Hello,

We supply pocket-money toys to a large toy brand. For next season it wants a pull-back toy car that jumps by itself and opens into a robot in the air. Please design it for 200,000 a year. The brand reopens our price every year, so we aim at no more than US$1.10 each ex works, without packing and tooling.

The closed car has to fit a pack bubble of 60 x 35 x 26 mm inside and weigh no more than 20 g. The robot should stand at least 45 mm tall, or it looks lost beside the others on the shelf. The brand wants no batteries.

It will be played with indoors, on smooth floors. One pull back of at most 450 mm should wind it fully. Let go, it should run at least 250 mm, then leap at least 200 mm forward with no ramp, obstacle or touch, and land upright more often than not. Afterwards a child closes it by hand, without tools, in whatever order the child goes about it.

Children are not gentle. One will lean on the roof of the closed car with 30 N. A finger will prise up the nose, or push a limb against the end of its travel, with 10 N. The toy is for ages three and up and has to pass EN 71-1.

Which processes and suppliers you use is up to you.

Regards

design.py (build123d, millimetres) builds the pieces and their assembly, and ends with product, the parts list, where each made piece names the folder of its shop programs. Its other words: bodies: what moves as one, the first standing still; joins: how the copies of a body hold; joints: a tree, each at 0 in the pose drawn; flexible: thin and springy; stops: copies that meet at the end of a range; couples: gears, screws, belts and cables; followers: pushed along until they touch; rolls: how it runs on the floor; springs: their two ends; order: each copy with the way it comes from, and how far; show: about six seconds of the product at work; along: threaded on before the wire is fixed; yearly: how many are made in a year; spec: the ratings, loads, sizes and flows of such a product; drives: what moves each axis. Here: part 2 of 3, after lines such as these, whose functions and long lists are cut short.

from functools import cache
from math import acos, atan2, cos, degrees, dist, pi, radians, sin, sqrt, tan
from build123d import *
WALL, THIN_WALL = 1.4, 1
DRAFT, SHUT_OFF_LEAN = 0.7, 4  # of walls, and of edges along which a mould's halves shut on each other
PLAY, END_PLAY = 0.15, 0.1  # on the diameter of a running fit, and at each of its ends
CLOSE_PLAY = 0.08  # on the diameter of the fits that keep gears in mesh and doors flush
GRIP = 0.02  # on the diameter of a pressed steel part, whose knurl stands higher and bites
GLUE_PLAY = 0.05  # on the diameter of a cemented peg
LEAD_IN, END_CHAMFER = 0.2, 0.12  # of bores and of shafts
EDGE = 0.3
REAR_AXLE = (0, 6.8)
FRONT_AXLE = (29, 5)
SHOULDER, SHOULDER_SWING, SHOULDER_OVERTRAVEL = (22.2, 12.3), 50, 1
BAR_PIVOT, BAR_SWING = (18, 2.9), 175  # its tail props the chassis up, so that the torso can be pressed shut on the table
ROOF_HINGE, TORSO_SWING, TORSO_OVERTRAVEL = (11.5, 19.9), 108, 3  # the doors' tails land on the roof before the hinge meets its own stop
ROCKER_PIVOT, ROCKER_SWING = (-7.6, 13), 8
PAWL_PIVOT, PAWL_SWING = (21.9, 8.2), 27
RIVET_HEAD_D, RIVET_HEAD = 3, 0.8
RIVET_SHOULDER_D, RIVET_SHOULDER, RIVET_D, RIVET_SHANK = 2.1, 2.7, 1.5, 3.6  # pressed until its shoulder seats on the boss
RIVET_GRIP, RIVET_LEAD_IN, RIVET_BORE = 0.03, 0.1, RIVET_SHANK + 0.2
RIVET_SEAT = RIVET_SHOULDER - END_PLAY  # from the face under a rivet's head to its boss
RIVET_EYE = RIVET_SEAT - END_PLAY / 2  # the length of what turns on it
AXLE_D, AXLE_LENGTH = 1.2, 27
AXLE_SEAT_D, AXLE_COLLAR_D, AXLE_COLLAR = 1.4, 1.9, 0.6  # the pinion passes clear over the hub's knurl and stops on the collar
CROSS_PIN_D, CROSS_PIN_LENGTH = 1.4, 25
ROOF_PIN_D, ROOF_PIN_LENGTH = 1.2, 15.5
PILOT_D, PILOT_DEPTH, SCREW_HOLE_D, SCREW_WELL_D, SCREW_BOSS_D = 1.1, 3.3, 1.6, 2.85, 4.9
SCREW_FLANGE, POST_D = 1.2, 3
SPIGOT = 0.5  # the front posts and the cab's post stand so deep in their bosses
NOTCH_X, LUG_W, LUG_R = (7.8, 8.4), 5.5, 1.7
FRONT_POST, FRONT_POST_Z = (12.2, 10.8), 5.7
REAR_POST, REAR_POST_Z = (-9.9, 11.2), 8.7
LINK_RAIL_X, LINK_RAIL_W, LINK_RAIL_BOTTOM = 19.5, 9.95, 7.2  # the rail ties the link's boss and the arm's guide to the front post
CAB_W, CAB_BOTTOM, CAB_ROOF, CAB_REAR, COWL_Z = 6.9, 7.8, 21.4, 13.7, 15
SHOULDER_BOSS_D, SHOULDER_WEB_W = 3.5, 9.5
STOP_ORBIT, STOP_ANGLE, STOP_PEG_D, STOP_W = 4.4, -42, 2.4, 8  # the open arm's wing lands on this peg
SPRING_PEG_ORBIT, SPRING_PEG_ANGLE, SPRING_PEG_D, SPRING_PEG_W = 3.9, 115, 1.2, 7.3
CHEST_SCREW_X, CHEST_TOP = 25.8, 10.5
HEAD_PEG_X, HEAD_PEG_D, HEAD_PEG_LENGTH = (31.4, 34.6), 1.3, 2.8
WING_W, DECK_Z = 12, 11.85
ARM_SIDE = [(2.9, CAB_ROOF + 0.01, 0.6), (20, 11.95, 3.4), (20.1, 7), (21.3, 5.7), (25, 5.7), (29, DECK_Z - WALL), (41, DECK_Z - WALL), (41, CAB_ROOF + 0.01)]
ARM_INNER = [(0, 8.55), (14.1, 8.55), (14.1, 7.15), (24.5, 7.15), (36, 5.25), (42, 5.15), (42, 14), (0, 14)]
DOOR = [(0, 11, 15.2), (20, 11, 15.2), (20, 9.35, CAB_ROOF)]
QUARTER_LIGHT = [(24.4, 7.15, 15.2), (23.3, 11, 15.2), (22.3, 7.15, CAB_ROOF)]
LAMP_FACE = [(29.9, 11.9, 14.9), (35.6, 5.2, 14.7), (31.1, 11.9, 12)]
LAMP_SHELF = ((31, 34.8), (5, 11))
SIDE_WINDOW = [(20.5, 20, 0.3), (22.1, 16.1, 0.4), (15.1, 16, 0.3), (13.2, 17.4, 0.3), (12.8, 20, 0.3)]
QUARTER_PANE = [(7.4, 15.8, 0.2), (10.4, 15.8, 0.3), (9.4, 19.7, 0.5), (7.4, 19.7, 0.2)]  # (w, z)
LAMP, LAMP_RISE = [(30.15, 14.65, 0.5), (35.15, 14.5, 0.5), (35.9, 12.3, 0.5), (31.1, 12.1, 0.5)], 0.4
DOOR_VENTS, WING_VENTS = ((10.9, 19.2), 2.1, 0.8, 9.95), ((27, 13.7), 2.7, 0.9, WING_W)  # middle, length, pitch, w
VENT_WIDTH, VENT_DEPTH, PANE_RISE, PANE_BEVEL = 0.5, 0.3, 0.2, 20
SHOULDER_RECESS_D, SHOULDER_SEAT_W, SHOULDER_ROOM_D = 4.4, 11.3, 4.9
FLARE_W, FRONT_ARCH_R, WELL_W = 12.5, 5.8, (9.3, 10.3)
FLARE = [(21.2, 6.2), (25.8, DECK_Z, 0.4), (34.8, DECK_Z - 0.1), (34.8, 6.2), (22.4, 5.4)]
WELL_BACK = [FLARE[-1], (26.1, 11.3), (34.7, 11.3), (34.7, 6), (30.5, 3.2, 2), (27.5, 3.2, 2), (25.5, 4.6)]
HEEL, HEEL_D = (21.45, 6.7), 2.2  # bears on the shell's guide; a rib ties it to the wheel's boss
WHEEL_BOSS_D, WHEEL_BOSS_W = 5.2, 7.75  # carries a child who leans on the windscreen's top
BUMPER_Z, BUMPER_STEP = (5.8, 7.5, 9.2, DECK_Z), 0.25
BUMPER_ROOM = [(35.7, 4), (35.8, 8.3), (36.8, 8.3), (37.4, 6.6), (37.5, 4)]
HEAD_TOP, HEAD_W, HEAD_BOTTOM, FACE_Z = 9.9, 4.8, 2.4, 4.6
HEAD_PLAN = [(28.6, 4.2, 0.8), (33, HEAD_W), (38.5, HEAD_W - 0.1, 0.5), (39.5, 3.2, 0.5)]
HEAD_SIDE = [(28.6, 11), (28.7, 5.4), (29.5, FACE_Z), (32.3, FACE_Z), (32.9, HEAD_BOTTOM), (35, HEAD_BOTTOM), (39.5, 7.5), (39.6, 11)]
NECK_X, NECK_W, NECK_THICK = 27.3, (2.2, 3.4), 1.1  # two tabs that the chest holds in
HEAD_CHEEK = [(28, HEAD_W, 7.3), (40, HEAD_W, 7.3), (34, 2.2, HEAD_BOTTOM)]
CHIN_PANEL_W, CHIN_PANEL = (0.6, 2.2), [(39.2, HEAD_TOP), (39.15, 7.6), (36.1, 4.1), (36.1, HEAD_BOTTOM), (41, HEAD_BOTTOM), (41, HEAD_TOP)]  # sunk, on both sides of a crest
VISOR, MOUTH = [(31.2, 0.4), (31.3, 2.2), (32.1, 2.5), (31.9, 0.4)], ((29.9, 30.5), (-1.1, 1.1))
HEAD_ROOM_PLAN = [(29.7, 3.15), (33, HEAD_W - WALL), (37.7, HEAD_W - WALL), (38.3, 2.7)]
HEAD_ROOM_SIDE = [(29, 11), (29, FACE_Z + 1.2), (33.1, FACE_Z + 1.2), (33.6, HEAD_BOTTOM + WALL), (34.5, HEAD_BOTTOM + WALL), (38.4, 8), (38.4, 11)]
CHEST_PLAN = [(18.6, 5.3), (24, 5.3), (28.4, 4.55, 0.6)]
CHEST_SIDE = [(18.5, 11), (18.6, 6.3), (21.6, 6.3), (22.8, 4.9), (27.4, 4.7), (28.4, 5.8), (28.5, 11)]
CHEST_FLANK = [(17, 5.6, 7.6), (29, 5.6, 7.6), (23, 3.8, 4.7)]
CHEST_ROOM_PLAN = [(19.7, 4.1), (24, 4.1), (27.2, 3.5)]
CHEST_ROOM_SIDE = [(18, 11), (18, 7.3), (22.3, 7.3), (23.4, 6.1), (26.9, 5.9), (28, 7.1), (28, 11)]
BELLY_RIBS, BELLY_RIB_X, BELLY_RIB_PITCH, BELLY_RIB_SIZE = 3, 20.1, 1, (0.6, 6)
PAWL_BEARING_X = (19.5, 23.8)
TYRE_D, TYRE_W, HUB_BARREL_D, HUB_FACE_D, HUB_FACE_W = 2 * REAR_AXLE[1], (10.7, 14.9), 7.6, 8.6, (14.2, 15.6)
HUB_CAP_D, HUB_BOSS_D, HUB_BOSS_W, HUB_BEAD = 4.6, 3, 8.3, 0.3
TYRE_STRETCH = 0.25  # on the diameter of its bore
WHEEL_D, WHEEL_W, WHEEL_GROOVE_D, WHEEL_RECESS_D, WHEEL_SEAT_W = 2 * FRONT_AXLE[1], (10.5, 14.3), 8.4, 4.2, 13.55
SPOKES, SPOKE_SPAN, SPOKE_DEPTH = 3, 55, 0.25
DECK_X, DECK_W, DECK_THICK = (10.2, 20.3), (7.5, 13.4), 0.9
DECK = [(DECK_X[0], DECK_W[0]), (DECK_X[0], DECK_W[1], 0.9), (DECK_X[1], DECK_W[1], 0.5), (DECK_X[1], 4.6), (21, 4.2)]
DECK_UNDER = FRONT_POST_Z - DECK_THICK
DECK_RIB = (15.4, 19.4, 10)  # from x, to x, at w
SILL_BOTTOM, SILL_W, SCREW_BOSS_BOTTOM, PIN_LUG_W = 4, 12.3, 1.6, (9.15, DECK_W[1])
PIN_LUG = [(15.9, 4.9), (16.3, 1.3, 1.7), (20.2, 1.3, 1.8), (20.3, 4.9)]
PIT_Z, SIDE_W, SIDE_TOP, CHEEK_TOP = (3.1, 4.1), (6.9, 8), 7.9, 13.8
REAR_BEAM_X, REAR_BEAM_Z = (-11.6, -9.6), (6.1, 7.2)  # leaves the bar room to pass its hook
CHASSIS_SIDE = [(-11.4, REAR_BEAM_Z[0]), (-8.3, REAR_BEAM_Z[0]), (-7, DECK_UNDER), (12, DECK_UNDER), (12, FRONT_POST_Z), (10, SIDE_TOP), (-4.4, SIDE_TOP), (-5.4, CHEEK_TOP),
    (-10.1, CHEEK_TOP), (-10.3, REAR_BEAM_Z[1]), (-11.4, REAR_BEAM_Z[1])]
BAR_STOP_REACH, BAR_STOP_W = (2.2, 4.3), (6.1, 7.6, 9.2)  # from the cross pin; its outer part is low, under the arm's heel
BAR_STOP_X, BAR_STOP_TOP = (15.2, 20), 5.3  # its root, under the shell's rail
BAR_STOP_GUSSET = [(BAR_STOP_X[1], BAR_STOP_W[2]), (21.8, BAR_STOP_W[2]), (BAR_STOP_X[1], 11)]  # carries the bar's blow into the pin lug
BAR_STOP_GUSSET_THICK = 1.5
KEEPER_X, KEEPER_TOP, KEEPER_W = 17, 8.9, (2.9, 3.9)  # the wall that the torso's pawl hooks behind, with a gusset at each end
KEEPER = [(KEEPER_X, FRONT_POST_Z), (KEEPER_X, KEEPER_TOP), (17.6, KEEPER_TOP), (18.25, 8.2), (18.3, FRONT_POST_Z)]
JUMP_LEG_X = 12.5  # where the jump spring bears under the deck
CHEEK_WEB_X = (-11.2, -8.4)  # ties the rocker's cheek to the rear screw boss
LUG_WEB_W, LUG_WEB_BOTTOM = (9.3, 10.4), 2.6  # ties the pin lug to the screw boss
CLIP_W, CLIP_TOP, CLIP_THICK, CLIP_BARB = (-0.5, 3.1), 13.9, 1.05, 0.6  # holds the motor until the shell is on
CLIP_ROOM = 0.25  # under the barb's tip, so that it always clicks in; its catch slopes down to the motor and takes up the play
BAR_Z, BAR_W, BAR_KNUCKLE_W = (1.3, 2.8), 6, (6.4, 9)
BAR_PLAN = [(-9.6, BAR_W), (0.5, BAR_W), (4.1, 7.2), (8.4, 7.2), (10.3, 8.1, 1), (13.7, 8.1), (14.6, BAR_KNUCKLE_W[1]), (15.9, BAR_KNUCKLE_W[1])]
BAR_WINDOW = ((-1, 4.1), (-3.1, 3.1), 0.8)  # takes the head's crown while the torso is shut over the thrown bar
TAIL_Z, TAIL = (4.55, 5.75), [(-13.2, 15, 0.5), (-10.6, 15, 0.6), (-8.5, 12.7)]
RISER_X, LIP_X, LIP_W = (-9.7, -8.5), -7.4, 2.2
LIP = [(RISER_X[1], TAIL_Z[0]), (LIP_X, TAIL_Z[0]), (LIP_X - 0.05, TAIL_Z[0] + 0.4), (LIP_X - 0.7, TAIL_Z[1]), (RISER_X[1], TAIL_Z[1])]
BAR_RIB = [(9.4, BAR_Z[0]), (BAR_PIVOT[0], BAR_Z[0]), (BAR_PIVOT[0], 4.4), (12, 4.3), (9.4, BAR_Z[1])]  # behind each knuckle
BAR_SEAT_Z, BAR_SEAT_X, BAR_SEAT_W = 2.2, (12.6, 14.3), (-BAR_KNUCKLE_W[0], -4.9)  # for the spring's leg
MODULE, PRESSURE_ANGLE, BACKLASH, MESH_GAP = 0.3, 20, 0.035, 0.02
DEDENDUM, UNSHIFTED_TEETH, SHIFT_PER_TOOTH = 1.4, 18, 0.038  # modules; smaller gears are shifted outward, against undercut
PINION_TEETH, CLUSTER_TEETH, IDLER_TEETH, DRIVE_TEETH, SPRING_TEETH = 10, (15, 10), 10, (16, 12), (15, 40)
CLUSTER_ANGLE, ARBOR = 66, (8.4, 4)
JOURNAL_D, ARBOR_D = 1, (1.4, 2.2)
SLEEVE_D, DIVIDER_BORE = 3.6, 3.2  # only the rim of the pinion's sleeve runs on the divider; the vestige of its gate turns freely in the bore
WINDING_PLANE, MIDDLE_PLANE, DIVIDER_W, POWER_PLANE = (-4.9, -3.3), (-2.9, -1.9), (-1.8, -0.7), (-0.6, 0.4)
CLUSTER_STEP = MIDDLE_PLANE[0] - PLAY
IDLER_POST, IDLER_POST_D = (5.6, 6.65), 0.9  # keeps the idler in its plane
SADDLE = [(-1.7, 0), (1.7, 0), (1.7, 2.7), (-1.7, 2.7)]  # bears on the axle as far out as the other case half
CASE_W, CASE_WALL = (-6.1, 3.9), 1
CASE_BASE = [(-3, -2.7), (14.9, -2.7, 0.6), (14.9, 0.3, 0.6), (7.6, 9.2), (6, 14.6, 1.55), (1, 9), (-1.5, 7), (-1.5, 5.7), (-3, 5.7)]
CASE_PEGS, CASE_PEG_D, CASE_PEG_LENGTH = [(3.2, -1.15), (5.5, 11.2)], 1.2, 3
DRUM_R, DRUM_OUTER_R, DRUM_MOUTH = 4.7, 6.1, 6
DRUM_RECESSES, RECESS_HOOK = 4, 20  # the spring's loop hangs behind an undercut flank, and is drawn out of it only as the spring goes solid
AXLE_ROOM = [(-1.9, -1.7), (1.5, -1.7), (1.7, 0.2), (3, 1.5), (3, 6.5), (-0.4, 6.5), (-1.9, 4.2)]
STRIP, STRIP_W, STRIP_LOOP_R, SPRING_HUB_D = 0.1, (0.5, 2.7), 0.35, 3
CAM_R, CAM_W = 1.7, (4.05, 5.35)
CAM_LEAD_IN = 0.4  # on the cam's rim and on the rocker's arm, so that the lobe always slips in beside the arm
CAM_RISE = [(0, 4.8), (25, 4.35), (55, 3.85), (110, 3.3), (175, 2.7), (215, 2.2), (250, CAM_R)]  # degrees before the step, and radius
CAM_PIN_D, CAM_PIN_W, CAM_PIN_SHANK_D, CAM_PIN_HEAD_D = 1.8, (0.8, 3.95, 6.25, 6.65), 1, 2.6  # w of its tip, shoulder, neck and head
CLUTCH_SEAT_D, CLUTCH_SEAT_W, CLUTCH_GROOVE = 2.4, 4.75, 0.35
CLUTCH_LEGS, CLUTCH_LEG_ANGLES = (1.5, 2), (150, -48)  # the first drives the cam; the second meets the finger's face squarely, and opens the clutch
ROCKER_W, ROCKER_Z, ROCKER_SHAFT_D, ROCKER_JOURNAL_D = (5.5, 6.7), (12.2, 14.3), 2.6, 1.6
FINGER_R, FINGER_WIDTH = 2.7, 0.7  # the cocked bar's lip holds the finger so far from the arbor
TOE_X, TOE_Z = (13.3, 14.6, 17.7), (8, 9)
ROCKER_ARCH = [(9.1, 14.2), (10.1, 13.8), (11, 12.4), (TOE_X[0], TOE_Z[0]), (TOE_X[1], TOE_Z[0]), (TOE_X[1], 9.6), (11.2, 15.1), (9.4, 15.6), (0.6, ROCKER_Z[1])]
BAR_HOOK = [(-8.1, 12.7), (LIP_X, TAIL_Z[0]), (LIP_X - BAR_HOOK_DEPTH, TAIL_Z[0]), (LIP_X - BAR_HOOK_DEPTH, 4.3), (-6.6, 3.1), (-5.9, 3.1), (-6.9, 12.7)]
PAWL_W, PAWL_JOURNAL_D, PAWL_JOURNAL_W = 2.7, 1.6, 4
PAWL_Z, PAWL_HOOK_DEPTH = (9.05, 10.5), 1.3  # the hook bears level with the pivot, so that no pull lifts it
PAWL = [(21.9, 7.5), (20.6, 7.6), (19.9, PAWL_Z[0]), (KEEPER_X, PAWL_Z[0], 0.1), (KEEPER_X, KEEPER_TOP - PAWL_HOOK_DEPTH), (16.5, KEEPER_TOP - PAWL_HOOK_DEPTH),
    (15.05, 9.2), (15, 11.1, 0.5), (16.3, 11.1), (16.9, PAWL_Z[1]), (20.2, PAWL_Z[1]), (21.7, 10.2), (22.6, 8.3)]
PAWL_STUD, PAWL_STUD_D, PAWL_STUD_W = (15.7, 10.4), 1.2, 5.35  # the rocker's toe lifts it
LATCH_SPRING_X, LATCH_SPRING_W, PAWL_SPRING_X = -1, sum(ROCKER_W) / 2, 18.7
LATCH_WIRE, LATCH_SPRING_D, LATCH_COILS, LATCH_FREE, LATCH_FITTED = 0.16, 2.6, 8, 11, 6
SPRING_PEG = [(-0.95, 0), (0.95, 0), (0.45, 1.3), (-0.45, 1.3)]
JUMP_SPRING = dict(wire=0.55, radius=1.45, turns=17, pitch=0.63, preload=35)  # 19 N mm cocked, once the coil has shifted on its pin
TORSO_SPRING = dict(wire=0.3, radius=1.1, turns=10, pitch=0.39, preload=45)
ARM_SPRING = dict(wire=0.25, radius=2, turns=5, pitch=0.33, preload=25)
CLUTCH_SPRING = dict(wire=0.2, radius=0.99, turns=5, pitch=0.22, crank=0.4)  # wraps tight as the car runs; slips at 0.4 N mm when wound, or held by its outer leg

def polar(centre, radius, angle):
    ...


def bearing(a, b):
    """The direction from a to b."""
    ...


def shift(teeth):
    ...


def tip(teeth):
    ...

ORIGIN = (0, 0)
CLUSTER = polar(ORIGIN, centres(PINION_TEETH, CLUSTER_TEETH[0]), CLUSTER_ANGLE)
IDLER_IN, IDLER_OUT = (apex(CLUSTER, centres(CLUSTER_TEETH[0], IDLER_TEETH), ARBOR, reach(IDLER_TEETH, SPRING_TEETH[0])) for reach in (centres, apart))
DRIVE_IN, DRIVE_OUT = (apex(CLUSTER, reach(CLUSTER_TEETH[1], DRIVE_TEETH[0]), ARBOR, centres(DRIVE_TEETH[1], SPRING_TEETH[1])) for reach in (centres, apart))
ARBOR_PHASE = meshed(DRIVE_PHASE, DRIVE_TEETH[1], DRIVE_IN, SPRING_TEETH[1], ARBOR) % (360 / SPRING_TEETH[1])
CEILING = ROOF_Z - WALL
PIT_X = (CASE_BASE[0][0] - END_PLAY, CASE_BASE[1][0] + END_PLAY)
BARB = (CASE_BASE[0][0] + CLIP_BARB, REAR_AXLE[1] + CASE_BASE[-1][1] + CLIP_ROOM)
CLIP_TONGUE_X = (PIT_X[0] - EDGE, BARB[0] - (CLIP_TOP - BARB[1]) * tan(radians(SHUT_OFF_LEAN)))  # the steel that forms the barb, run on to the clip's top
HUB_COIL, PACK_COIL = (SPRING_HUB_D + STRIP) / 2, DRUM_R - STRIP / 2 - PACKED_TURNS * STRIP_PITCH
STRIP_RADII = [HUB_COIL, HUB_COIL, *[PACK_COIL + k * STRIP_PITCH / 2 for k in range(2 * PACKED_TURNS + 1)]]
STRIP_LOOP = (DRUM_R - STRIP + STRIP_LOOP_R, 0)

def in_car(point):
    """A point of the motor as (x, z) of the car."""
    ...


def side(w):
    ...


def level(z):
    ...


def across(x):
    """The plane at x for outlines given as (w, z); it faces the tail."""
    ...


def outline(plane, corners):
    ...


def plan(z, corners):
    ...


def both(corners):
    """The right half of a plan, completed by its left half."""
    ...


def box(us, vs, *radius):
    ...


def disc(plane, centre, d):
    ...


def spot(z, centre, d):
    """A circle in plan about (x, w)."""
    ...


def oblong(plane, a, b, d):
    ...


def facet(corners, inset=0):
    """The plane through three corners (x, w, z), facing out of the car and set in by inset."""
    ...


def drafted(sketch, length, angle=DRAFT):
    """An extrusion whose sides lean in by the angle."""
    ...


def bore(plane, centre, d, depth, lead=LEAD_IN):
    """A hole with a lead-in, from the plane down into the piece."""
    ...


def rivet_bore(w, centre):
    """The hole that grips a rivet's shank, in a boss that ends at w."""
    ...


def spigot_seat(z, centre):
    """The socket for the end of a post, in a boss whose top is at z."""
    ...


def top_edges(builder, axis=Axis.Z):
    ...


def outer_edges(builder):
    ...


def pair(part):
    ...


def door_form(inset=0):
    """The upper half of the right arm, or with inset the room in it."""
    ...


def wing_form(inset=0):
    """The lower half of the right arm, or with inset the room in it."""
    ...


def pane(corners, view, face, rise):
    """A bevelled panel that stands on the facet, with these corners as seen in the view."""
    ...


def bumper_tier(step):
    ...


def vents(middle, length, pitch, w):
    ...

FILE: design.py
@cache
def make_right_arm():
    with BuildPart() as flare:
        add(drafted(outline(side(WELL_W[0]), FLARE), FLARE_W - WELL_W[0]))
        fillet(outer_edges(flare), EDGE)
    with BuildPart() as arm:
        add([door_form(), wing_form()])
        extrude(outline(side(4), ARM_SIDE), 10, mode=Mode.INTERSECT)
        extrude(plan(DECK_Z - WALL, box(*LAMP_SHELF)), WALL - 0.12)
        add([door_form(WALL), wing_form(WALL)], mode=Mode.SUBTRACT)
        add([flare.part, *map(bumper_tier, range(3))])
        extrude(outline(side(WELL_W[0]), WELL_BACK), WELL_W[1] - WELL_W[0])
        with BuildPart(mode=Mode.SUBTRACT):
            extrude(plan(5, BUMPER_ROOM), 8)
            add(drafted(outline(side(4), box((30, 42), (BUMPER_Z[0] + WALL, BUMPER_Z[-1] - WALL))), 9), mode=Mode.INTERSECT)
        add(drafted(disc(side(WELL_W[1]), FRONT_AXLE, 2 * FRONT_ARCH_R), 4, -DRAFT), mode=Mode.SUBTRACT)
        add([pane(SIDE_WINDOW, side(0), DOOR, PANE_RISE), pane(QUARTER_PANE, across(23), QUARTER_LIGHT, PANE_RISE), pane(LAMP, side(0), LAMP_FACE, LAMP_RISE)])
        add([vents(*DOOR_VENTS), vents(*WING_VENTS)], mode=Mode.SUBTRACT)
        extrude(plan(2, ARM_INNER), 22, mode=Mode.INTERSECT)
        extrude(disc(side(SHOULDER_WEB_W), SHOULDER, SHOULDER_ROOM_D), -4, mode=Mode.SUBTRACT)
        extrude(disc(side(WHEEL_BOSS_W), FRONT_AXLE, WHEEL_BOSS_D), WHEEL_SEAT_W - RIVET_SEAT - WHEEL_BOSS_W)
        extrude(disc(side(SHOULDER_SEAT_W), SHOULDER, SHOULDER_BOSS_D), -RIVET_EYE)
        extrude(disc(side(SHOULDER_WEB_W), SHOULDER, SHOULDER_RECESS_D + 0.8), SHOULDER_SEAT_W - SHOULDER_WEB_W)
        extrude(disc(side(WHEEL_BOSS_W), HEEL, HEEL_D), WING_W - WALL + 0.1 - WHEEL_BOSS_W)
        extrude(oblong(side(WHEEL_BOSS_W), HEEL, FRONT_AXLE, WALL), WELL_W[0] - WHEEL_BOSS_W)
        add(on_axis(polar(SHOULDER, SPRING_PEG_ORBIT, SPRING_PEG_ANGLE)) * shaft(SPRING_PEG_D, SPRING_PEG_W, DOOR[0][1] - WALL / 2, EDGE))
        extrude(disc(side(STOP_W + EDGE), polar(SHOULDER, STOP_ORBIT, STOP_ANGLE + SHOULDER_SWING), STOP_PEG_D), -3, mode=Mode.SUBTRACT)
        add(bore(side(WING_W), SHOULDER, SHOULDER_RECESS_D, WING_W - SHOULDER_SEAT_W), mode=Mode.SUBTRACT)
        add(bore(side(SHOULDER_SEAT_W), SHOULDER, RIVET_SHOULDER_D + CLOSE_PLAY, 3, RIVET_LEAD_IN), mode=Mode.SUBTRACT)
        add(rivet_bore(WHEEL_SEAT_W - RIVET_SEAT, FRONT_AXLE), mode=Mode.SUBTRACT)
    return arm.part


def make_left_arm():
    with BuildPart() as arm:
        add(mirror(make_right_arm(), Plane.XZ, mode=Mode.PRIVATE))
    return arm.part


def head_form():
    with BuildPart() as form:
        add(drafted(plan(HEAD_TOP, both(HEAD_PLAN)), -8))
        extrude(outline(side(0), HEAD_SIDE), 6, both=True, mode=Mode.INTERSECT)
        for way in (1, -1):
            split(bisect_by=facet([(x, way * w, z) for x, w, z in HEAD_CHEEK]), keep=Keep.BOTTOM)
        fillet(top_edges(form, -Axis.Z), EDGE)
    return form.part


def head_room():
    with BuildPart() as room:
        add(drafted(plan(HEAD_TOP, both(HEAD_ROOM_PLAN)), -8))
        extrude(outline(side(0), HEAD_ROOM_SIDE), 6, both=True, mode=Mode.INTERSECT)
        for way in (1, -1):
            split(bisect_by=facet([(x, way * w, z) for x, w, z in HEAD_CHEEK], WALL), keep=Keep.BOTTOM)
    return room.part


@cache
def make_head():
    with BuildPart() as head:
        add(head_form())
        add(head_room(), mode=Mode.SUBTRACT)
        for way in (1, -1):
            extrude(outline(side(way * CHIN_PANEL_W[0]), CHIN_PANEL), way * (CHIN_PANEL_W[1] - CHIN_PANEL_W[0]), mode=Mode.SUBTRACT)
            extrude(plan(FACE_Z - 1, [(x, way * w) for x, w in VISOR]), 1 + EDGE, mode=Mode.SUBTRACT)
            extrude(plan(HEAD_TOP, box((NECK_X, HEAD_PLAN[0][0] + 0.5), [way * w for w in NECK_W])), -NECK_THICK)
        extrude(plan(FACE_Z - 1, box(*MOUTH)), 1 + EDGE, mode=Mode.SUBTRACT)
        for x, floor in zip(HEAD_PEG_X, (FACE_Z + 0.7, HEAD_BOTTOM + 0.8)):
            add(drafted(spot(HEAD_TOP, (x, 0), HEAD_PEG_D + 0.5), floor - HEAD_TOP, -DRAFT))
            add(drafted(plan(HEAD_TOP, box((x - THIN_WALL / 2, x + THIN_WALL / 2), (-HEAD_W, HEAD_W))), floor - HEAD_TOP, -DRAFT) & head_room())
            extrude(spot(HEAD_TOP, (x, 0), HEAD_PEG_D), HEAD_PEG_LENGTH)
        chamfer(head.edges().group_by(Axis.Z)[-1], LEAD_IN)
    return head.part


def journal_slot(w, centre, d, top):
    """A slot with a flared mouth at the height top, on whose floor a journal lies."""
    r, flare = (d + END_PLAY) / 2, 0.45
    x, z = centre[0], centre[1] + END_PLAY / 2
    with BuildSketch(side(w)) as slot:
        with BuildLine():
            Polyline((x + r, z), (x + r, top - flare), (x + r + flare, top), (x - r - flare, top), (x - r, top - flare), (x - r, z))
            CenterArc((x, z), r, 180, 180)
        make_face()
    return slot.sketch


@cache
def make_chest():
    screw, cheek = (CHEST_SCREW_X, 0), PAWL_W + END_PLAY
    rib = drafted(plan(CHEST_SIDE[1][1] + 0.1, box(*[(-size / 2, size / 2) for size in BELLY_RIB_SIZE])), -0.4, 15)
    with BuildPart() as room:
        add(drafted(plan(CHEST_TOP, both(CHEST_ROOM_PLAN)), -7))
        extrude(outline(side(0), CHEST_ROOM_SIDE), 6, both=True, mode=Mode.INTERSECT)
        for way in (1, -1):
            split(bisect_by=facet([(x, way * w, z) for x, w, z in CHEST_FLANK], WALL), keep=Keep.BOTTOM)
            add(drafted(plan(CHEST_TOP, box(PAWL_BEARING_X, (way * cheek, way * 6))), -6, -DRAFT), mode=Mode.SUBTRACT)
    with BuildPart() as chest:
        add(drafted(plan(CHEST_TOP, both(CHEST_PLAN)), -7))
        extrude(outline(side(0), CHEST_SIDE), 6, both=True, mode=Mode.INTERSECT)
        for way in (1, -1):
            split(bisect_by=facet([(x, way * w, z) for x, w, z in CHEST_FLANK]), keep=Keep.BOTTOM)
        add(room.part, mode=Mode.SUBTRACT)
        for way in (1, -1):
            extrude(plan(CHEST_TOP, box((NECK_X - 0.4, 30), (way * (NECK_W[0] - 0.1), way * 6))), HEAD_TOP - NECK_THICK - CHEST_TOP, mode=Mode.SUBTRACT)
        with Locations((BELLY_RIB_X, 0)), GridLocations(BELLY_RIB_PITCH, 0, BELLY_RIBS, 1):
            add(rib)
        extrude(plan(PAWL_Z[0], box((KEEPER_X, PAWL_PIVOT[0]), (-cheek, cheek))), 2, mode=Mode.SUBTRACT)  # the pawl lies on this sill
        add(drafted(spot(CHEST_TOP, screw, SCREW_BOSS_D), CHEST_SIDE[3][1] + WALL / 2 - CHEST_TOP, -DRAFT))
        add(pair(extrude(journal_slot(cheek - 0.1, PAWL_PIVOT, PAWL_JOURNAL_D, CHEST_TOP), PAWL_JOURNAL_W + PLAY - cheek + 0.1, mode=Mode.PRIVATE)), mode=Mode.SUBTRACT)
        add(spigot_seat(CHEST_TOP, screw), mode=Mode.SUBTRACT)
        add(drafted(spot(CHEST_TOP - SPIGOT - SCREW_FLANGE, screw, SCREW_WELL_D), -6, -DRAFT), mode=Mode.SUBTRACT)
        extrude(spot(CHEST_TOP, screw, SCREW_HOLE_D), -2, mode=Mode.SUBTRACT)
    return chest.part


@cache
def make_pawl():
    """Holds the torso shut behind the keeper, in the middle of the car. It rides over the keeper on its own spring, and leaves the rocker at rest."""
    with BuildPart() as pawl:
        extrude(outline(side(0), PAWL), PAWL_W, both=True)
        extrude(outline(side(0), [(PAWL_SPRING_X + u, PAWL_Z[1] + v) for u, v in SPRING_PEG]), THIN_WALL / 2, both=True)
        add(on_axis(PAWL_PIVOT) * shaft(PAWL_JOURNAL_D, -PAWL_JOURNAL_W, PAWL_JOURNAL_W))
        extrude(disc(side(PAWL_W), PAWL_STUD, PAWL_STUD_D), PAWL_STUD_W - PAWL_W)
    return pawl.part

def bar_stop():
    """The bracket beside the pin lug that the thrown bar lies against."""
    near, far = (polar(polar(BAR_PIVOT, BAR_PIVOT[1] - BAR_Z[0], BAR_SWING - 90), reach, BAR_SWING - 180) for reach in BAR_STOP_REACH)
    (rear, front), (inner, step, outer) = BAR_STOP_X, BAR_STOP_W
    foot = [(near[0] - 0.5, DECK_UNDER), near, far, (far[0], BAR_STOP_TOP)]
    root = [(front, LINK_RAIL_BOTTOM), (rear + 1.5, LINK_RAIL_BOTTOM), (rear, FRONT_POST_Z), (rear, DECK_UNDER)]
    with BuildPart() as stop:
        extrude(outline(side(inner), [*foot, (front + 0.4, BAR_STOP_TOP), (front, FRONT_POST_Z), *root]), outer - inner)
        extrude(outline(side(inner), [*foot, (front + 0.6, LINK_RAIL_BOTTOM - 0.3), *root]), step - inner)
        extrude(plan(BAR_STOP_TOP, BAR_STOP_GUSSET), -BAR_STOP_GUSSET_THICK)
    return stop.part


def chassis_flank():
    """The right side of the chassis: sill, pin lug with web and stop, side wall with the rocker's cheek, and screw bosses."""
    with BuildPart() as lug:
        extrude(outline(side(PIN_LUG_W[0]), PIN_LUG), PIN_LUG_W[1] - PIN_LUG_W[0])
        add(drafted(plan(SILL_BOTTOM + 0.9, box((14, 22), PIN_LUG_W)), -4), mode=Mode.INTERSECT)
    with BuildPart() as wall:
        extrude(outline(side(SIDE_W[0] - 1), CHASSIS_SIDE), 3)
        add(drafted(plan(DECK_UNDER, box((-13, 13), (SIDE_W[0] - 0.1, SIDE_W[1] + 0.05))), 10), mode=Mode.INTERSECT)
        extrude(oblong(side(SIDE_W[0] - 1), REAR_AXLE, polar(REAR_AXLE, 2, 90), AXLE_D + 0.8), 3, mode=Mode.SUBTRACT)
        extrude(journal_slot(SIDE_W[0] - 1, ROCKER_PIVOT, ROCKER_JOURNAL_D, CHEEK_TOP), 3, mode=Mode.SUBTRACT)
    with BuildPart() as flank:
        add([lug.part, wall.part, bar_stop()])
        add(drafted(oblong(level(FRONT_POST_Z), (DECK_RIB[0], -DECK_RIB[2]), (DECK_RIB[1], -DECK_RIB[2]), 1.2), 0.45, 20))
        extrude(plan(SILL_BOTTOM, [(DECK_X[0], SILL_W), DECK[1], (PIN_LUG[1][0] + 0.2, DECK_W[1]), (PIN_LUG[1][0] + 0.2, SILL_W)]), 1)
        add(drafted(spot(FRONT_POST_Z - EDGE, FRONT_POST, SCREW_BOSS_D), SCREW_BOSS_BOTTOM - FRONT_POST_Z + EDGE))
        extrude(spot(REAR_BEAM_Z[0], REAR_POST, SCREW_BOSS_D), REAR_POST_Z - REAR_BEAM_Z[0])
        extrude(plan(REAR_BEAM_Z[0], box(CHEEK_WEB_X, (SIDE_W[0], REAR_POST[1]))), REAR_POST_Z - REAR_BEAM_Z[0])
        extrude(plan(LUG_WEB_BOTTOM, box((FRONT_POST[0], BAR_PIVOT[0] - 1), LUG_WEB_W)), DECK_UNDER - LUG_WEB_BOTTOM)
        gusset = [(CASE_BASE[1][0] + EDGE, FRONT_POST_Z), (KEEPER_X - 0.4, KEEPER_TOP), *KEEPER[2:]]
        extrude(outline(side(KEEPER_W[0]), gusset), KEEPER_W[1] - KEEPER_W[0])
        extrude(outline(side(0), KEEPER), KEEPER_W[0])
    return flank.part


def clip_taper(xs):
    """Widens from the clip's top down through the floor of the motor's pit."""
    return drafted(plan(CLIP_TOP, box(xs, CLIP_W)), PIT_Z[0] - CLIP_TOP, -SHUT_OFF_LEAN)


@cache
def make_chassis():
    rear, front = PIT_X
    back, pit_w = rear - CLIP_THICK, (CASE_W[0] - 0.1, CASE_W[1] + 0.1)
    with BuildPart() as clip:
        extrude(outline(side(0), [(back, DECK_UNDER), (rear, DECK_UNDER), (rear + 0.08, BARB[1] - CLIP_ROOM), BARB, (BARB[0], BARB[1] + EDGE),
            (rear - 0.1, CLIP_TOP), (back + 0.09, CLIP_TOP)]), SIDE_W[0], both=True)
        add(clip_taper((back - 1, BARB[0] + 1)), mode=Mode.INTERSECT)
    with BuildPart() as window:  # lets the mould reach the barb
        add(clip_taper(CLIP_TONGUE_X))
        split(bisect_by=across(rear), keep=Keep.BOTTOM)
    with BuildPart() as chassis:
        extrude(plan(DECK_UNDER, both([(back, DECK_W[0]), *DECK])), DECK_THICK)
        chamfer(top_edges(chassis).filter_by(lambda edge: abs(edge.center().Y) > DECK_W[1] - 0.5), EDGE)
        extrude(plan(PIT_Z[0], box((back, front + THIN_WALL), (pit_w[0] - THIN_WALL, pit_w[1] + THIN_WALL))), DECK_UNDER - PIT_Z[0])
        extrude(plan(PIT_Z[0], box((BAR_RIB[0][0] - EDGE, BAR_PIVOT[0]), (-SIDE_W[1], BAR_SEAT_W[1]))), DECK_UNDER - PIT_Z[0], mode=Mode.SUBTRACT)  # clears the bar's rib
        add(pair(chassis_flank()))
        extrude(plan(REAR_BEAM_Z[0], box(REAR_BEAM_X, (-REAR_POST[1], REAR_POST[1]))), REAR_BEAM_Z[1] - REAR_BEAM_Z[0])
        extrude(plan(PIT_Z[1], box((rear, front), pit_w)), 3, mode=Mode.SUBTRACT)
        add(window.part, mode=Mode.SUBTRACT)
        add(clip.part)
        add(pair(spigot_seat(FRONT_POST_Z, FRONT_POST)), mode=Mode.SUBTRACT)
        for post, z in ((FRONT_POST, FRONT_POST_Z - SPIGOT), (REAR_POST, REAR_POST_Z)):
            for way in (1, -1):
                add(drafted(spot(z - SCREW_FLANGE, (post[0], way * post[1]), SCREW_WELL_D), -5, -DRAFT), mode=Mode.SUBTRACT)
                extrude(spot(z, (post[0], way * post[1]), SCREW_HOLE_D), -2, mode=Mode.SUBTRACT)
        add(pair(bore(side(PIN_LUG_W[1]), BAR_PIVOT, CROSS_PIN_D - GRIP, PIN_LUG_W[1] - PIN_LUG_W[0] + 0.1)), mode=Mode.SUBTRACT)
    return chassis.part


@cache
def make_jump_bar():
    knuckle_r = BAR_PIVOT[1] - BAR_Z[0]
    with BuildPart() as tail:
        extrude(plan(TAIL_Z[0], both(TAIL)), TAIL_Z[1] - TAIL_Z[0])
        chamfer([edge for edge in tail.edges().filter_by(Plane.XY) if abs(edge.center().Y) > 13], 0.25)
    with BuildPart() as knuckle:
        extrude(outline(side(BAR_KNUCKLE_W[0]), BAR_RIB), BAR_KNUCKLE_W[1] - BAR_KNUCKLE_W[0])
        extrude(plan(BAR_Z[0], both([*BAR_PLAN[:-1], (BAR_PIVOT[0], BAR_KNUCKLE_W[1])])), 4, mode=Mode.INTERSECT)
        extrude(disc(side(BAR_KNUCKLE_W[0]), BAR_PIVOT, 2 * knuckle_r), BAR_KNUCKLE_W[1] - BAR_KNUCKLE_W[0])
        add(bore(side(BAR_KNUCKLE_W[1]), BAR_PIVOT, CROSS_PIN_D + PLAY, 3), mode=Mode.SUBTRACT)
    with BuildPart() as bar:
        extrude(plan(BAR_Z[0], both(BAR_PLAN)), BAR_Z[1] - BAR_Z[0])
        add([tail.part, *pair(knuckle.part)])
        extrude(plan(BAR_Z[1], box(RISER_X, (-BAR_W, BAR_W))), TAIL_Z[0] - BAR_Z[1])
        extrude(outline(side(0), LIP), LIP_W, both=True)
        extrude(plan(BAR_Z[0], box((RISER_X[1], LIP_X + 0.4), (-LIP_W - 0.2, LIP_W + 0.2))), 2, mode=Mode.SUBTRACT)  # lets the mould reach the lip
        extrude(plan(BAR_Z[0], box(*BAR_WINDOW)), 2, mode=Mode.SUBTRACT)
        extrude(plan(BAR_SEAT_Z, box(BAR_SEAT_X, BAR_SEAT_W)), 1, mode=Mode.SUBTRACT)
        extrude(plan(BAR_Z[0], box((BAR_SEAT_X[1], BAR_PLAN[-1][0]), BAR_SEAT_W)), 2, mode=Mode.SUBTRACT)
    return bar.part


def turned(profile):
    """A body of revolution about z from corners (radius, height)."""
    with BuildPart() as body:
        revolve(outline(Plane.XZ, profile), Axis.Z)
    return body.part


def spoke_fields(profile):
    """The sunk fields between the spokes of a wheel's face."""
    with BuildPart() as fields:
        for k in range(SPOKES):
            revolve(outline(Plane.XZ.rotated((0, 0, k * 360 / SPOKES)), profile), Axis.Z, SPOKE_SPAN)
    return fields.part


@cache
def make_front_wheel():
    rim, groove, recess, hole = WHEEL_D / 2, WHEEL_GROOVE_D / 2, WHEEL_RECESS_D / 2, (RIVET_SHOULDER_D + END_PLAY) / 2
    (inner, outer), nave = WHEEL_W, WHEEL_SEAT_W - RIVET_EYE
    face = [(groove - 0.3, outer - 0.15), (recess + 0.8, outer + 0.25, 1.5), (recess, outer + 0.1)]
    with BuildPart() as wheel:
        add(turned([(hole, nave), (hole + 0.9, nave), (hole + 0.95, WHEEL_SEAT_W - WALL), (rim - 1.15, WHEEL_SEAT_W - WALL + 0.4), (rim - 1.1, inner),
            (rim, inner), (rim - 0.04, outer, 0.45),
                    (groove, outer), (groove, outer - 0.35), (groove - 0.3, outer - 0.35), *face, (recess - 0.1, WHEEL_SEAT_W), (hole + RIVET_LEAD_IN, WHEEL_SEAT_W),
                    (hole, WHEEL_SEAT_W - RIVET_LEAD_IN)]))
        add(spoke_fields([(groove - 0.1, outer + 1), (groove - 0.1, outer - 0.4), (recess + 0.8, outer + 0.25 - SPOKE_DEPTH, 1.5), (recess - 0.2, outer - 0.2),
            (recess - 0.2, outer + 1)]), mode=Mode.SUBTRACT)
    return wheel.part


@cache
def make_rear_hub():
    barrel, face, cap, boss, hole = HUB_BARREL_D / 2, HUB_FACE_D / 2, HUB_CAP_D / 2, HUB_BOSS_D / 2, (AXLE_D - GRIP) / 2
    inner, (under, top) = TYRE_W[0], HUB_FACE_W
    with BuildPart() as hub:
        add(turned([(0, AXLE_LENGTH / 2), (hole, AXLE_LENGTH / 2), (hole, HUB_BOSS_W + LEAD_IN), (hole + LEAD_IN, HUB_BOSS_W), (boss, HUB_BOSS_W),
            (boss + 0.08, under), (barrel - 1.05, under), (barrel - 1, inner),
                    (barrel - 0.1, inner), (barrel + HUB_BEAD, inner + 0.6), (barrel, inner + 0.9), (barrel, under), (face, under), (face, top - 0.6, 0.3),
                    (cap + 0.7, top + 0.05, 1.5), (cap + 0.1, top), (cap, top - 0.2), (0, top - 0.2)]))
        add(spoke_fields([(face + 0.1, top + 1), (face + 0.1, top - 0.85), (cap + 0.7, top + 0.05 - SPOKE_DEPTH, 1.5), (cap + 0.05, top - 0.25),
            (cap + 0.05, top + 1)]), mode=Mode.SUBTRACT)
    return hub.part


@cache
def make_tyre():
    tread, seat, face = TYRE_D / 2, (HUB_BARREL_D - TYRE_STRETCH) / 2, HUB_FACE_D / 2 + 0.1
    inner, outer = TYRE_W
    with BuildPart() as tyre:
        add(turned([(seat + HUB_BEAD + 0.05, inner), (tread, inner, 0.5), (tread, outer, 0.7), (face, outer, 0.2), (face, HUB_FACE_W[0]), (seat, HUB_FACE_W[0]),
            (seat, inner + 1), (seat + HUB_BEAD + 0.05, inner + 0.65)]))
    return tyre.part


def gear(teeth, z):
    """Shifted involute teeth with radial flanks under the base circle, the first on +x."""
    pitch, slope = MODULE * teeth / 2, tan(radians(PRESSURE_ANGLE))
    base, root = pitch * cos(radians(PRESSURE_ANGLE)), pitch - (DEDENDUM - shift(teeth)) * MODULE
    thickness = MODULE * (pi / 2 + 2 * shift(teeth) * slope) - BACKLASH
    involute = lambda r: tan(acos(base / r)) - acos(base / r)
    half = lambda r: degrees(thickness / (2 * pitch) + involute(pitch) - involute(max(r, base)))
    foot = base if base - root > 0.06 else root
    with BuildSketch(level(z)) as wheel:
        with BuildLine():
            for middle in (k * 360 / teeth for k in range(teeth)):
                for way in (-1, 1):
                    ThreePointArc(*[polar(ORIGIN, r, middle + way * half(r)) for r in (foot, (foot + tip(teeth)) / 2, tip(teeth))])
                    if foot > root:
                        Line(*[polar(ORIGIN, r, middle + way * half(foot)) for r in (root, foot)])
                Line(*[polar(ORIGIN, tip(teeth), middle + way * half(tip(teeth))) for way in (-1, 1)])
                Line(polar(ORIGIN, root, middle + half(foot)), polar(ORIGIN, root, middle + 360 / teeth - half(foot)))
        make_face()
    return wheel.sketch


def shaft(d, start, end, point=END_CHAMFER):
    with BuildPart() as rod:
        extrude(disc(level(start), ORIGIN, d), end - start)
        chamfer(rod.edges().filter_by(GeomType.CIRCLE), point)
    return rod.part


@cache
def make_axle_pinion():
    with BuildPart() as pinion:
        extrude(gear(PINION_TEETH, WINDING_PLANE[0]), MIDDLE_PLANE[0] - WINDING_PLANE[0])
        extrude(disc(level(MIDDLE_PLANE[0]), ORIGIN, SLEEVE_D), MIDDLE_PLANE[1] - MIDDLE_PLANE[0])
        add(bore(level(MIDDLE_PLANE[1]), ORIGIN, AXLE_SEAT_D - GRIP, 4, RIVET_LEAD_IN), mode=Mode.SUBTRACT)
    return pinion.part


@cache
def make_cluster_gear():
    with BuildPart() as cluster:
        extrude(gear(CLUSTER_TEETH[0], WINDING_PLANE[0]), CLUSTER_STEP - WINDING_PLANE[0])
        extrude(gear(CLUSTER_TEETH[1], CLUSTER_STEP), MIDDLE_PLANE[1] - CLUSTER_STEP)
        add(shaft(JOURNAL_D, CASE_W[0], DIVIDER_W[1] - END_PLAY))
    return cluster.part


@cache
def make_winding_idler():
    with BuildPart() as idler:
        extrude(gear(IDLER_TEETH, WINDING_PLANE[0]), WINDING_PLANE[1] - WINDING_PLANE[0])
        add(shaft(JOURNAL_D, CASE_W[0], DIVIDER_W[1] - END_PLAY))
    return idler.part


@cache
def make_drive_gear():
    with BuildPart() as drive:
        extrude(gear(DRIVE_TEETH[0], MIDDLE_PLANE[0]), MIDDLE_PLANE[1] - MIDDLE_PLANE[0])
        extrude(gear(DRIVE_TEETH[1], MIDDLE_PLANE[1]), POWER_PLANE[1] - MIDDLE_PLANE[1])
        add(shaft(JOURNAL_D, *CASE_W))
        for start, end in ((WINDING_PLANE[0], MIDDLE_PLANE[0]), (POWER_PLANE[1], STRIP_W[1])):
            extrude(disc(level(start), ORIGIN, JOURNAL_D + 0.8), end - start)
    return drive.part


@cache
def make_spring_gear():
    with BuildPart() as wheel:
        extrude(gear(SPRING_TEETH[1], POWER_PLANE[0]), POWER_PLANE[1] - POWER_PLANE[0])
        extrude(gear(SPRING_TEETH[0], WINDING_PLANE[0]), POWER_PLANE[0] - WINDING_PLANE[0])
        extrude(disc(level(POWER_PLANE[1]), ORIGIN, SPRING_HUB_D), STRIP_W[1] - POWER_PLANE[1])
        extrude(outline(level(POWER_PLANE[1]), box((ARBOR_D[1] / 2 + 0.02, SPRING_HUB_D), (-SPRING_HUB_D, STRIP))), 3,
            mode=Mode.SUBTRACT)  # a step that winds the spring by its tab
        add([shaft(ARBOR_D[0], CASE_W[0], POWER_PLANE[0]), shaft(ARBOR_D[1], POWER_PLANE[0], CAM_PIN_W[1])])
        add(bore(level(CAM_PIN_W[1]), ORIGIN, CAM_PIN_SHANK_D - GRIP, CAM_PIN_W[1] - CAM_PIN_W[0] + 0.3, RIVET_LEAD_IN), mode=Mode.SUBTRACT)
    return wheel.part


@cache
def make_mainspring():
    """A flat spiral of half turns, run down against the drum's wall, with its loop in a recess of the drum.
    The first half turn is formed to an eye that hugs the hub, and so keeps the tab down on the arbor's step."""
    tab = ARBOR_D[1] / 2 + 0.05
    with BuildPart() as spring:
        with BuildSketch(level(STRIP_W[0])):
            with BuildLine():
                for lap in (-STRIP / 2, STRIP / 2):
                    for k, (a, b) in enumerate(zip(STRIP_RADII, STRIP_RADII[1:])):
                        CenterArc(((a - b) / 2 * (-1) ** k, 0), (a + b) / 2 + lap, 180 * k, 180)
                for end in (STRIP_RADII[0], STRIP_RADII[-1]):
                    Line((end - STRIP / 2, 0), (end + STRIP / 2, 0))
            make_face()
            with Locations((tab, 0)):
                Rectangle(HUB_COIL + STRIP / 2 - tab, STRIP, align=Align.MIN)
            with Locations(STRIP_LOOP):
                Circle(STRIP_LOOP_R)
                Circle(STRIP_LOOP_R - STRIP, mode=Mode.SUBTRACT)
        extrude(amount=STRIP_W[1] - STRIP_W[0])
    return spring.part


def case_body(z, depth):
    with BuildPart() as body:
        add(drafted(outline(level(z), CASE_BASE), depth))
        add(drafted(disc(level(z), ARBOR, 2 * DRUM_OUTER_R), depth))
        add(drafted(oblong(level(z), DRIVE_IN, DRIVE_OUT, 2 * (tip(DRIVE_TEETH[0]) + PLAY + CASE_WALL)), depth))
    return body.part


def float_hole(z, a, b, way):
    """The oblong hole of a floating gear, with a lead-in, from the level z into the wall."""
    d = JOURNAL_D + CLOSE_PLAY
    with BuildPart() as hole:
        loft([oblong(level(z), a, b, d + 2 * LEAD_IN), oblong(level(z + way * LEAD_IN), a, b, d)], ruled=True)
        extrude(oblong(level(z), a, b, d), way * 2)
    return hole.part


def drum_recess(z):
    """A saw tooth in the drum's wall, whose undercut flank holds the mainspring's loop."""
    touch, floor = polar(STRIP_LOOP, STRIP_LOOP_R, 270 - RECESS_HOOK), STRIP_LOOP[0] + STRIP_LOOP_R
    flank = [polar(touch, reach, -RECESS_HOOK) for reach in (-0.4, (floor - touch[0]) / cos(radians(RECESS_HOOK)))]
    return outline(level(z), [*flank, (floor, STRIP_LOOP_R), polar(ORIGIN, DRUM_R - 0.2, 20)])


@cache
def make_gear_case():
    floor, rim = WINDING_PLANE[0] - 0.1, DIVIDER_W[0]
    with BuildPart() as case:
        add(case_body(rim, CASE_W[0] - rim))
        for centre, radius in ((ORIGIN, tip(PINION_TEETH) + 0.1), (CLUSTER, tip(CLUSTER_TEETH[0]) + 0.2), (ARBOR, DRUM_OUTER_R - THIN_WALL)):
            extrude(disc(level(floor), centre, 2 * radius), rim - floor, mode=Mode.SUBTRACT)
        extrude(oblong(level(floor), DRIVE_IN, DRIVE_OUT, 2 * (tip(DRIVE_TEETH[0]) + PLAY)), rim - floor, mode=Mode.SUBTRACT)
        extrude(oblong(level(floor), IDLER_IN, IDLER_OUT, 2 * tip(IDLER_TEETH) + 1), rim - floor, mode=Mode.SUBTRACT)
        for centre, d in ((ORIGIN, AXLE_D), (CLUSTER, JOURNAL_D), (ARBOR, ARBOR_D[0])):
            add(bore(level(floor), centre, d + CLOSE_PLAY, 1.2), mode=Mode.SUBTRACT)
        add([float_hole(floor, IDLER_IN, IDLER_OUT, -1), float_hole(floor, DRIVE_IN, DRIVE_OUT, -1)], mode=Mode.SUBTRACT)
        for peg in CASE_PEGS:
            add(bore(level(rim), peg, CASE_PEG_D + GLUE_PLAY, rim - floor), mode=Mode.SUBTRACT)
    return case.part


@cache
def make_divider():
    face = DIVIDER_W[0]
    with BuildPart() as divider:
        add(case_body(face, DIVIDER_W[1] - face))
        for centre, d in ((ORIGIN, DIVIDER_BORE), (ARBOR, 2 * tip(SPRING_TEETH[0]) + 0.3), *[(peg, CASE_PEG_D + GLUE_PLAY) for peg in CASE_PEGS]):
            extrude(disc(level(face), centre, d), 2, mode=Mode.SUBTRACT)
        extrude(oblong(level(face), DRIVE_IN, DRIVE_OUT, 2 * tip(DRIVE_TEETH[1]) + 0.3), 2, mode=Mode.SUBTRACT)
        extrude(disc(level(face), IDLER_POST, IDLER_POST_D), WINDING_PLANE[1] + END_PLAY - face)
        add([bore(-level(face), (CLUSTER[0], -CLUSTER[1]), JOURNAL_D + CLOSE_PLAY, 2), float_hole(face, IDLER_IN, IDLER_OUT, 1)], mode=Mode.SUBTRACT)
    return divider.part


@cache
def make_drum_case():
    rim, lid, floor = DIVIDER_W[1], POWER_PLANE[1] + END_PLAY, STRIP_W[1] + END_PLAY
    drive_room = oblong(level(rim), DRIVE_IN, DRIVE_OUT, 2 * tip(DRIVE_TEETH[0]))
    with BuildPart() as case:
        add(case_body(rim, CASE_W[1] - rim))
        extrude(outline(level(CASE_W[1]), SADDLE), -CASE_W[0] - CASE_W[1])
        extrude(disc(level(rim), ARBOR, 2 * (tip(SPRING_TEETH[1]) + PLAY)), lid - rim, mode=Mode.SUBTRACT)  # the big wheel shows through the rim
        extrude(outline(level(rim), box((ARBOR[0] - DRUM_MOUTH / 2, ARBOR[0] + DRUM_MOUTH / 2), (-4, ARBOR[1]))), lid - rim, mode=Mode.SUBTRACT)
        with BuildPart(mode=Mode.SUBTRACT):
            add([drafted(outline(level(rim), AXLE_ROOM), floor - rim), drafted(drive_room, floor - rim)])
            extrude(disc(level(lid), ARBOR, 2 * DRUM_OUTER_R), floor - lid, mode=Mode.SUBTRACT)
        add(bore(-level(lid), (ARBOR[0], -ARBOR[1]), 2 * DRUM_R, floor - lid), mode=Mode.SUBTRACT)
        for k in range(DRUM_RECESSES):
            extrude(Pos(*ARBOR) * Rot(Z=ARBOR_PHASE + k * 360 / DRUM_RECESSES) * drum_recess(lid), floor - lid, mode=Mode.SUBTRACT)
        for centre, d in ((ORIGIN, AXLE_D), (ARBOR, ARBOR_D[1])):
            add(bore(-level(floor), (centre[0], -centre[1]), d + CLOSE_PLAY, 4), mode=Mode.SUBTRACT)
        add(float_hole(floor, DRIVE_IN, DRIVE_OUT, 1), mode=Mode.SUBTRACT)
        with Locations(*CASE_PEGS):
            add(shaft(CASE_PEG_D, rim - CASE_PEG_LENGTH, rim + 0.5))
    return case.part


def snail(w, inset=0):
    """The cam's outline at w, with its ramp set in by inset."""
    with BuildSketch(level(w)) as face:
        with BuildLine():
            base = CenterArc(ORIGIN, CAM_R, 90, CAM_RISE[-1][0] - 360)
            ramp = Spline([polar(ORIGIN, max(radius - inset, CAM_R), 90 + angle) for angle, radius in CAM_RISE])
            Line(base @ 0, ramp @ 0)
        make_face()
    return face.sketch


@cache
def make_timer_cam():
    """A snail, loose on the cam pin and turned by the clutch spring's inner leg. Winding parks its step against the rocker's finger."""
    crank, leg_angle = CLUTCH_SPRING["crank"], CLUTCH_LEG_ANGLES[0]
    land = CAM_W[1] - CAM_LEAD_IN
    with BuildPart() as cam:
        loft([snail(CAM_W[0]), snail(land), snail(CAM_W[1], CAM_LEAD_IN)], ruled=True)
        extrude(disc(level(CAM_W[0]), ORIGIN, CAM_PIN_D + CLOSE_PLAY), 2, mode=Mode.SUBTRACT)
        extrude(disc(level(CLUTCH_SEAT_W), ORIGIN, CLUTCH_SEAT_D), 1, mode=Mode.SUBTRACT)
        root = polar(polar(ORIGIN, CLUTCH_SPRING["radius"], leg_angle), crank, leg_angle - 90)
        extrude(oblong(level(CLUTCH_SEAT_W), root, polar(root, crank + CLUTCH_LEGS[0], leg_angle), CLUTCH_GROOVE), 1, mode=Mode.SUBTRACT)
    return cam.part


@cache
def make_rocker():
    """The cam lifts its finger: at 4 degrees the hook frees the jump bar, and at 5.6 the toe has lifted the torso's pawl.
    With the bar gone, the finger drops to the cam's base and holds the clutch spring's outer leg back,
    so the cam trips once, and the motor runs right down with both latches free to be reset."""
    x, z = polar(in_car(ARBOR), FINGER_R, 90)
    arm = [(ROCKER_PIVOT[0], ROCKER_Z[1]), (ROCKER_PIVOT[0], ROCKER_Z[0]), (x - 4.4, ROCKER_Z[0]), (x - 1.8, z), (x + FINGER_WIDTH, z), *ROCKER_ARCH]
    finger = [(x, z), (x + FINGER_WIDTH, z), ROCKER_ARCH[0], (x + 1.3, z + 1.9), (x, z + 1.9)]
    inner = CAM_W[0] + 0.1
    with BuildPart() as rocker:
        extrude(outline(side(ROCKER_W[0]), arm), ROCKER_W[1] - ROCKER_W[0])
        chamfer(top_edges(rocker, Axis.Y).filter_by(lambda edge: edge.distance_to((x, -ROCKER_W[0], z - FINGER_R)) < FINGER_R + 1), CAM_LEAD_IN)  # round the cam
        extrude(outline(side(ROCKER_W[0]), [(LATCH_SPRING_X + u, ROCKER_Z[1] + v) for u, v in SPRING_PEG]), ROCKER_W[1] - ROCKER_W[0])
        extrude(outline(side(inner), finger), ROCKER_W[0] + CAM_LEAD_IN - inner)
        extrude(outline(side(ROCKER_W[0]), box(TOE_X[:2], TOE_Z)), CAM_LEAD_IN)
        extrude(outline(side(inner), box(TOE_X[::2], TOE_Z)), ROCKER_W[0] + 0.3 - inner)
        add(drafted(disc(side(ROCKER_W[1]), ROCKER_PIVOT, ROCKER_SHAFT_D), -2 * ROCKER_W[1]))
        add(drafted(outline(side(LIP_W), BAR_HOOK), -2 * LIP_W, 0.55))
        add(drafted(outline(side(LIP_W), BAR_HOOK), ROCKER_W[1] - LIP_W, -0.55))
        extrude(disc(side(0), ROCKER_PIVOT, ROCKER_JOURNAL_D), SIDE_W[1], both=True)
    return rocker.part


@cache
def make_latch_spring():
    with BuildPart() as spring:
        extrude(disc(level(0), ORIGIN, LATCH_SPRING_D), LATCH_FITTED)
        Hole(LATCH_SPRING_D / 2 - LATCH_WIRE)
    return spring.part


def wound(spring, start, end, legs):
    """A torsion spring's sizes: its wire meets the coil at the angle start and leaves it at end."""
    return dict(spring, start=start, sweep=(end - start) % 360 + 360 * spring["turns"], legs=legs)


def leg_onto(spring, centre, corner, way):
    """Where a leg leaves the coil to bear on that corner with its outer side."""
    return bearing(centre, corner) + way * degrees(acos((spring["radius"] + spring["wire"] / 2) / dist(centre, corner)))


def leg_onto_peg(orbit, angle, d, way):
    return angle + way * degrees(acos((ARM_SPRING["radius"] + (ARM_SPRING["wire"] + d) / 2) / orbit))


JUMP_COIL = wound(JUMP_SPRING, leg_onto(JUMP_SPRING, BAR_PIVOT, (BAR_SEAT_X[1], BAR_SEAT_Z), 1),
    leg_onto(JUMP_SPRING, BAR_PIVOT, (JUMP_LEG_X, DECK_UNDER), -1), (4.4, 5.2))
TORSO_COIL = wound(TORSO_SPRING, leg_onto(TORSO_SPRING, ROOF_HINGE, (CAB_REAR, CAB_ROOF - WALL), 1),
    leg_onto(TORSO_SPRING, ROOF_HINGE, (NOTCH_X[1], CEILING), -1), (4.5, 4.5))

ARM_COIL = wound(ARM_SPRING, leg_onto_peg(STOP_ORBIT, STOP_ANGLE, STOP_PEG_D, 1),
    leg_onto_peg(SPRING_PEG_ORBIT, SPRING_PEG_ANGLE, SPRING_PEG_D, -1), (3.5, 3.4))
CLUTCH_COIL = wound(CLUTCH_SPRING, *CLUTCH_LEG_ANGLES, CLUTCH_LEGS)


def coil_height(coil):
    return coil["pitch"] * coil["sweep"] / 360


def wire_path(coil):
    """The middle line of a torsion spring, wound anticlockwise up from z = 0."""
    radius, pitch, start, sweep = coil["radius"], coil["pitch"], coil["start"], coil["sweep"]
    first, last = (Vector(*polar(ORIGIN, radius, angle), z) for angle, z in ((start, 0), (start + sweep, coil_height(coil))))
    with BuildLine() as path:
        if "crank" in coil:  # the first leg is bent straight out, on this radius
            knee = CenterArc(polar(ORIGIN, radius + coil["crank"], start), coil["crank"], start - 90, -90) @ 0
            Line(knee + polar(ORIGIN, coil["legs"][0], start), knee)
        else:
            Line(first + polar(ORIGIN, coil["legs"][0], start - 90), first)
        steps = 2 * coil["turns"]
        for k in range(steps):
            add(Pos(Z=k * last.Z / steps) * Rot(Z=start + k * sweep / steps) * Helix(pitch, last.Z / steps, radius, mode=Mode.PRIVATE))
        Line(last, last + polar(ORIGIN, coil["legs"][1], start + sweep + 90))
    return path.wire()


def torsion_spring(coil):
    path = wire_path(coil)
    with BuildPart() as spring:
        sweep(disc(Plane(path @ 0, z_dir=path % 0), ORIGIN, coil["wire"]), path, is_frenet=True, clean=False)
    return spring.part


@cache
def make_jump_spring():
    return torsion_spring(JUMP_COIL)


@cache
def make_torso_spring():
    return torsion_spring(TORSO_COIL)


@cache
def make_right_arm_spring():
    return torsion_spring(ARM_COIL)


def make_left_arm_spring():
    with BuildPart() as spring:
        add(mirror(make_right_arm_spring(), Plane.XY, mode=Mode.PRIVATE))
    return spring.part


def make_clutch_spring():
    return torsion_spring(CLUTCH_COIL)


RIVET_LENGTH = RIVET_SHOULDER + RIVET_SHANK
RIVET_PROFILE = [(0, -RIVET_LENGTH), (RIVET_D / 2 - 0.15, -RIVET_LENGTH), (RIVET_D / 2, 0.3 - RIVET_LENGTH), (RIVET_D / 2, -RIVET_SHOULDER),
    (RIVET_SHOULDER_D / 2, -RIVET_SHOULDER), (RIVET_SHOULDER_D / 2, 0), (RIVET_HEAD_D / 2, 0)]
AXLE_END = [(0, AXLE_LENGTH / 2), (AXLE_D / 2 - END_CHAMFER, AXLE_LENGTH / 2), (AXLE_D / 2, AXLE_LENGTH / 2 - END_CHAMFER)]
AXLE_PROFILE = [*[(r, -w) for r, w in AXLE_END], (AXLE_D / 2, WINDING_PLANE[0]), (AXLE_SEAT_D / 2, WINDING_PLANE[0] + EDGE), (AXLE_SEAT_D / 2, MIDDLE_PLANE[1]),
    (AXLE_COLLAR_D / 2, MIDDLE_PLANE[1]), (AXLE_COLLAR_D / 2, MIDDLE_PLANE[1] + AXLE_COLLAR), (AXLE_D / 2, MIDDLE_PLANE[1] + AXLE_COLLAR + LEAD_IN), *AXLE_END[::-1]]
CAM_PIN_PROFILE = [(0, CAM_PIN_W[0]), (CAM_PIN_SHANK_D / 2 - END_CHAMFER, CAM_PIN_W[0]), (CAM_PIN_SHANK_D / 2, CAM_PIN_W[0] + EDGE), (CAM_PIN_SHANK_D / 2, CAM_PIN_W[1]),
    (CAM_PIN_D / 2 - END_CHAMFER, CAM_PIN_W[1]), (CAM_PIN_D / 2, CAM_PIN_W[1] + EDGE), (CAM_PIN_D / 2, CAM_PIN_W[2]), (CAM_PIN_HEAD_D / 2, CAM_PIN_W[2]),
    (CAM_PIN_HEAD_D / 2, CAM_PIN_W[3] - END_CHAMFER), (CAM_PIN_HEAD_D / 2 - END_CHAMFER, CAM_PIN_W[3]), (0, CAM_PIN_W[3])]


@cache
def make_rivet():
    with BuildPart() as rivet:
        with BuildSketch(Plane.XZ):
            with BuildLine():
                Polyline((0, RIVET_HEAD), *RIVET_PROFILE, (RIVET_HEAD_D / 2, RIVET_HEAD - 0.25))
                TangentArc((0, RIVET_HEAD), (RIVET_HEAD_D / 2, RIVET_HEAD - 0.25), tangent=(1, 0))
            make_face()
        revolve(axis=Axis.Z)
        fillet(rivet.edges().filter_by(GeomType.CIRCLE).filter_by(lambda edge: abs(edge.radius - RIVET_HEAD_D / 2) < 0.01).sort_by(Axis.Z)[-1], 0.3)
    return rivet.part


def make_rear_axle():
    return turned(AXLE_PROFILE)


def make_cam_pin():
    """Pressed into the arbor up to its shoulder: the steel drum of the clutch, whose head keeps spring and cam on."""
    return turned(CAM_PIN_PROFILE)


@cache
def make_cross_pin():
    return shaft(CROSS_PIN_D, 0, CROSS_PIN_LENGTH)


@cache
def make_roof_pin():
    return shaft(ROOF_PIN_D, -ROOF_PIN_LENGTH / 2, ROOF_PIN_LENGTH / 2)
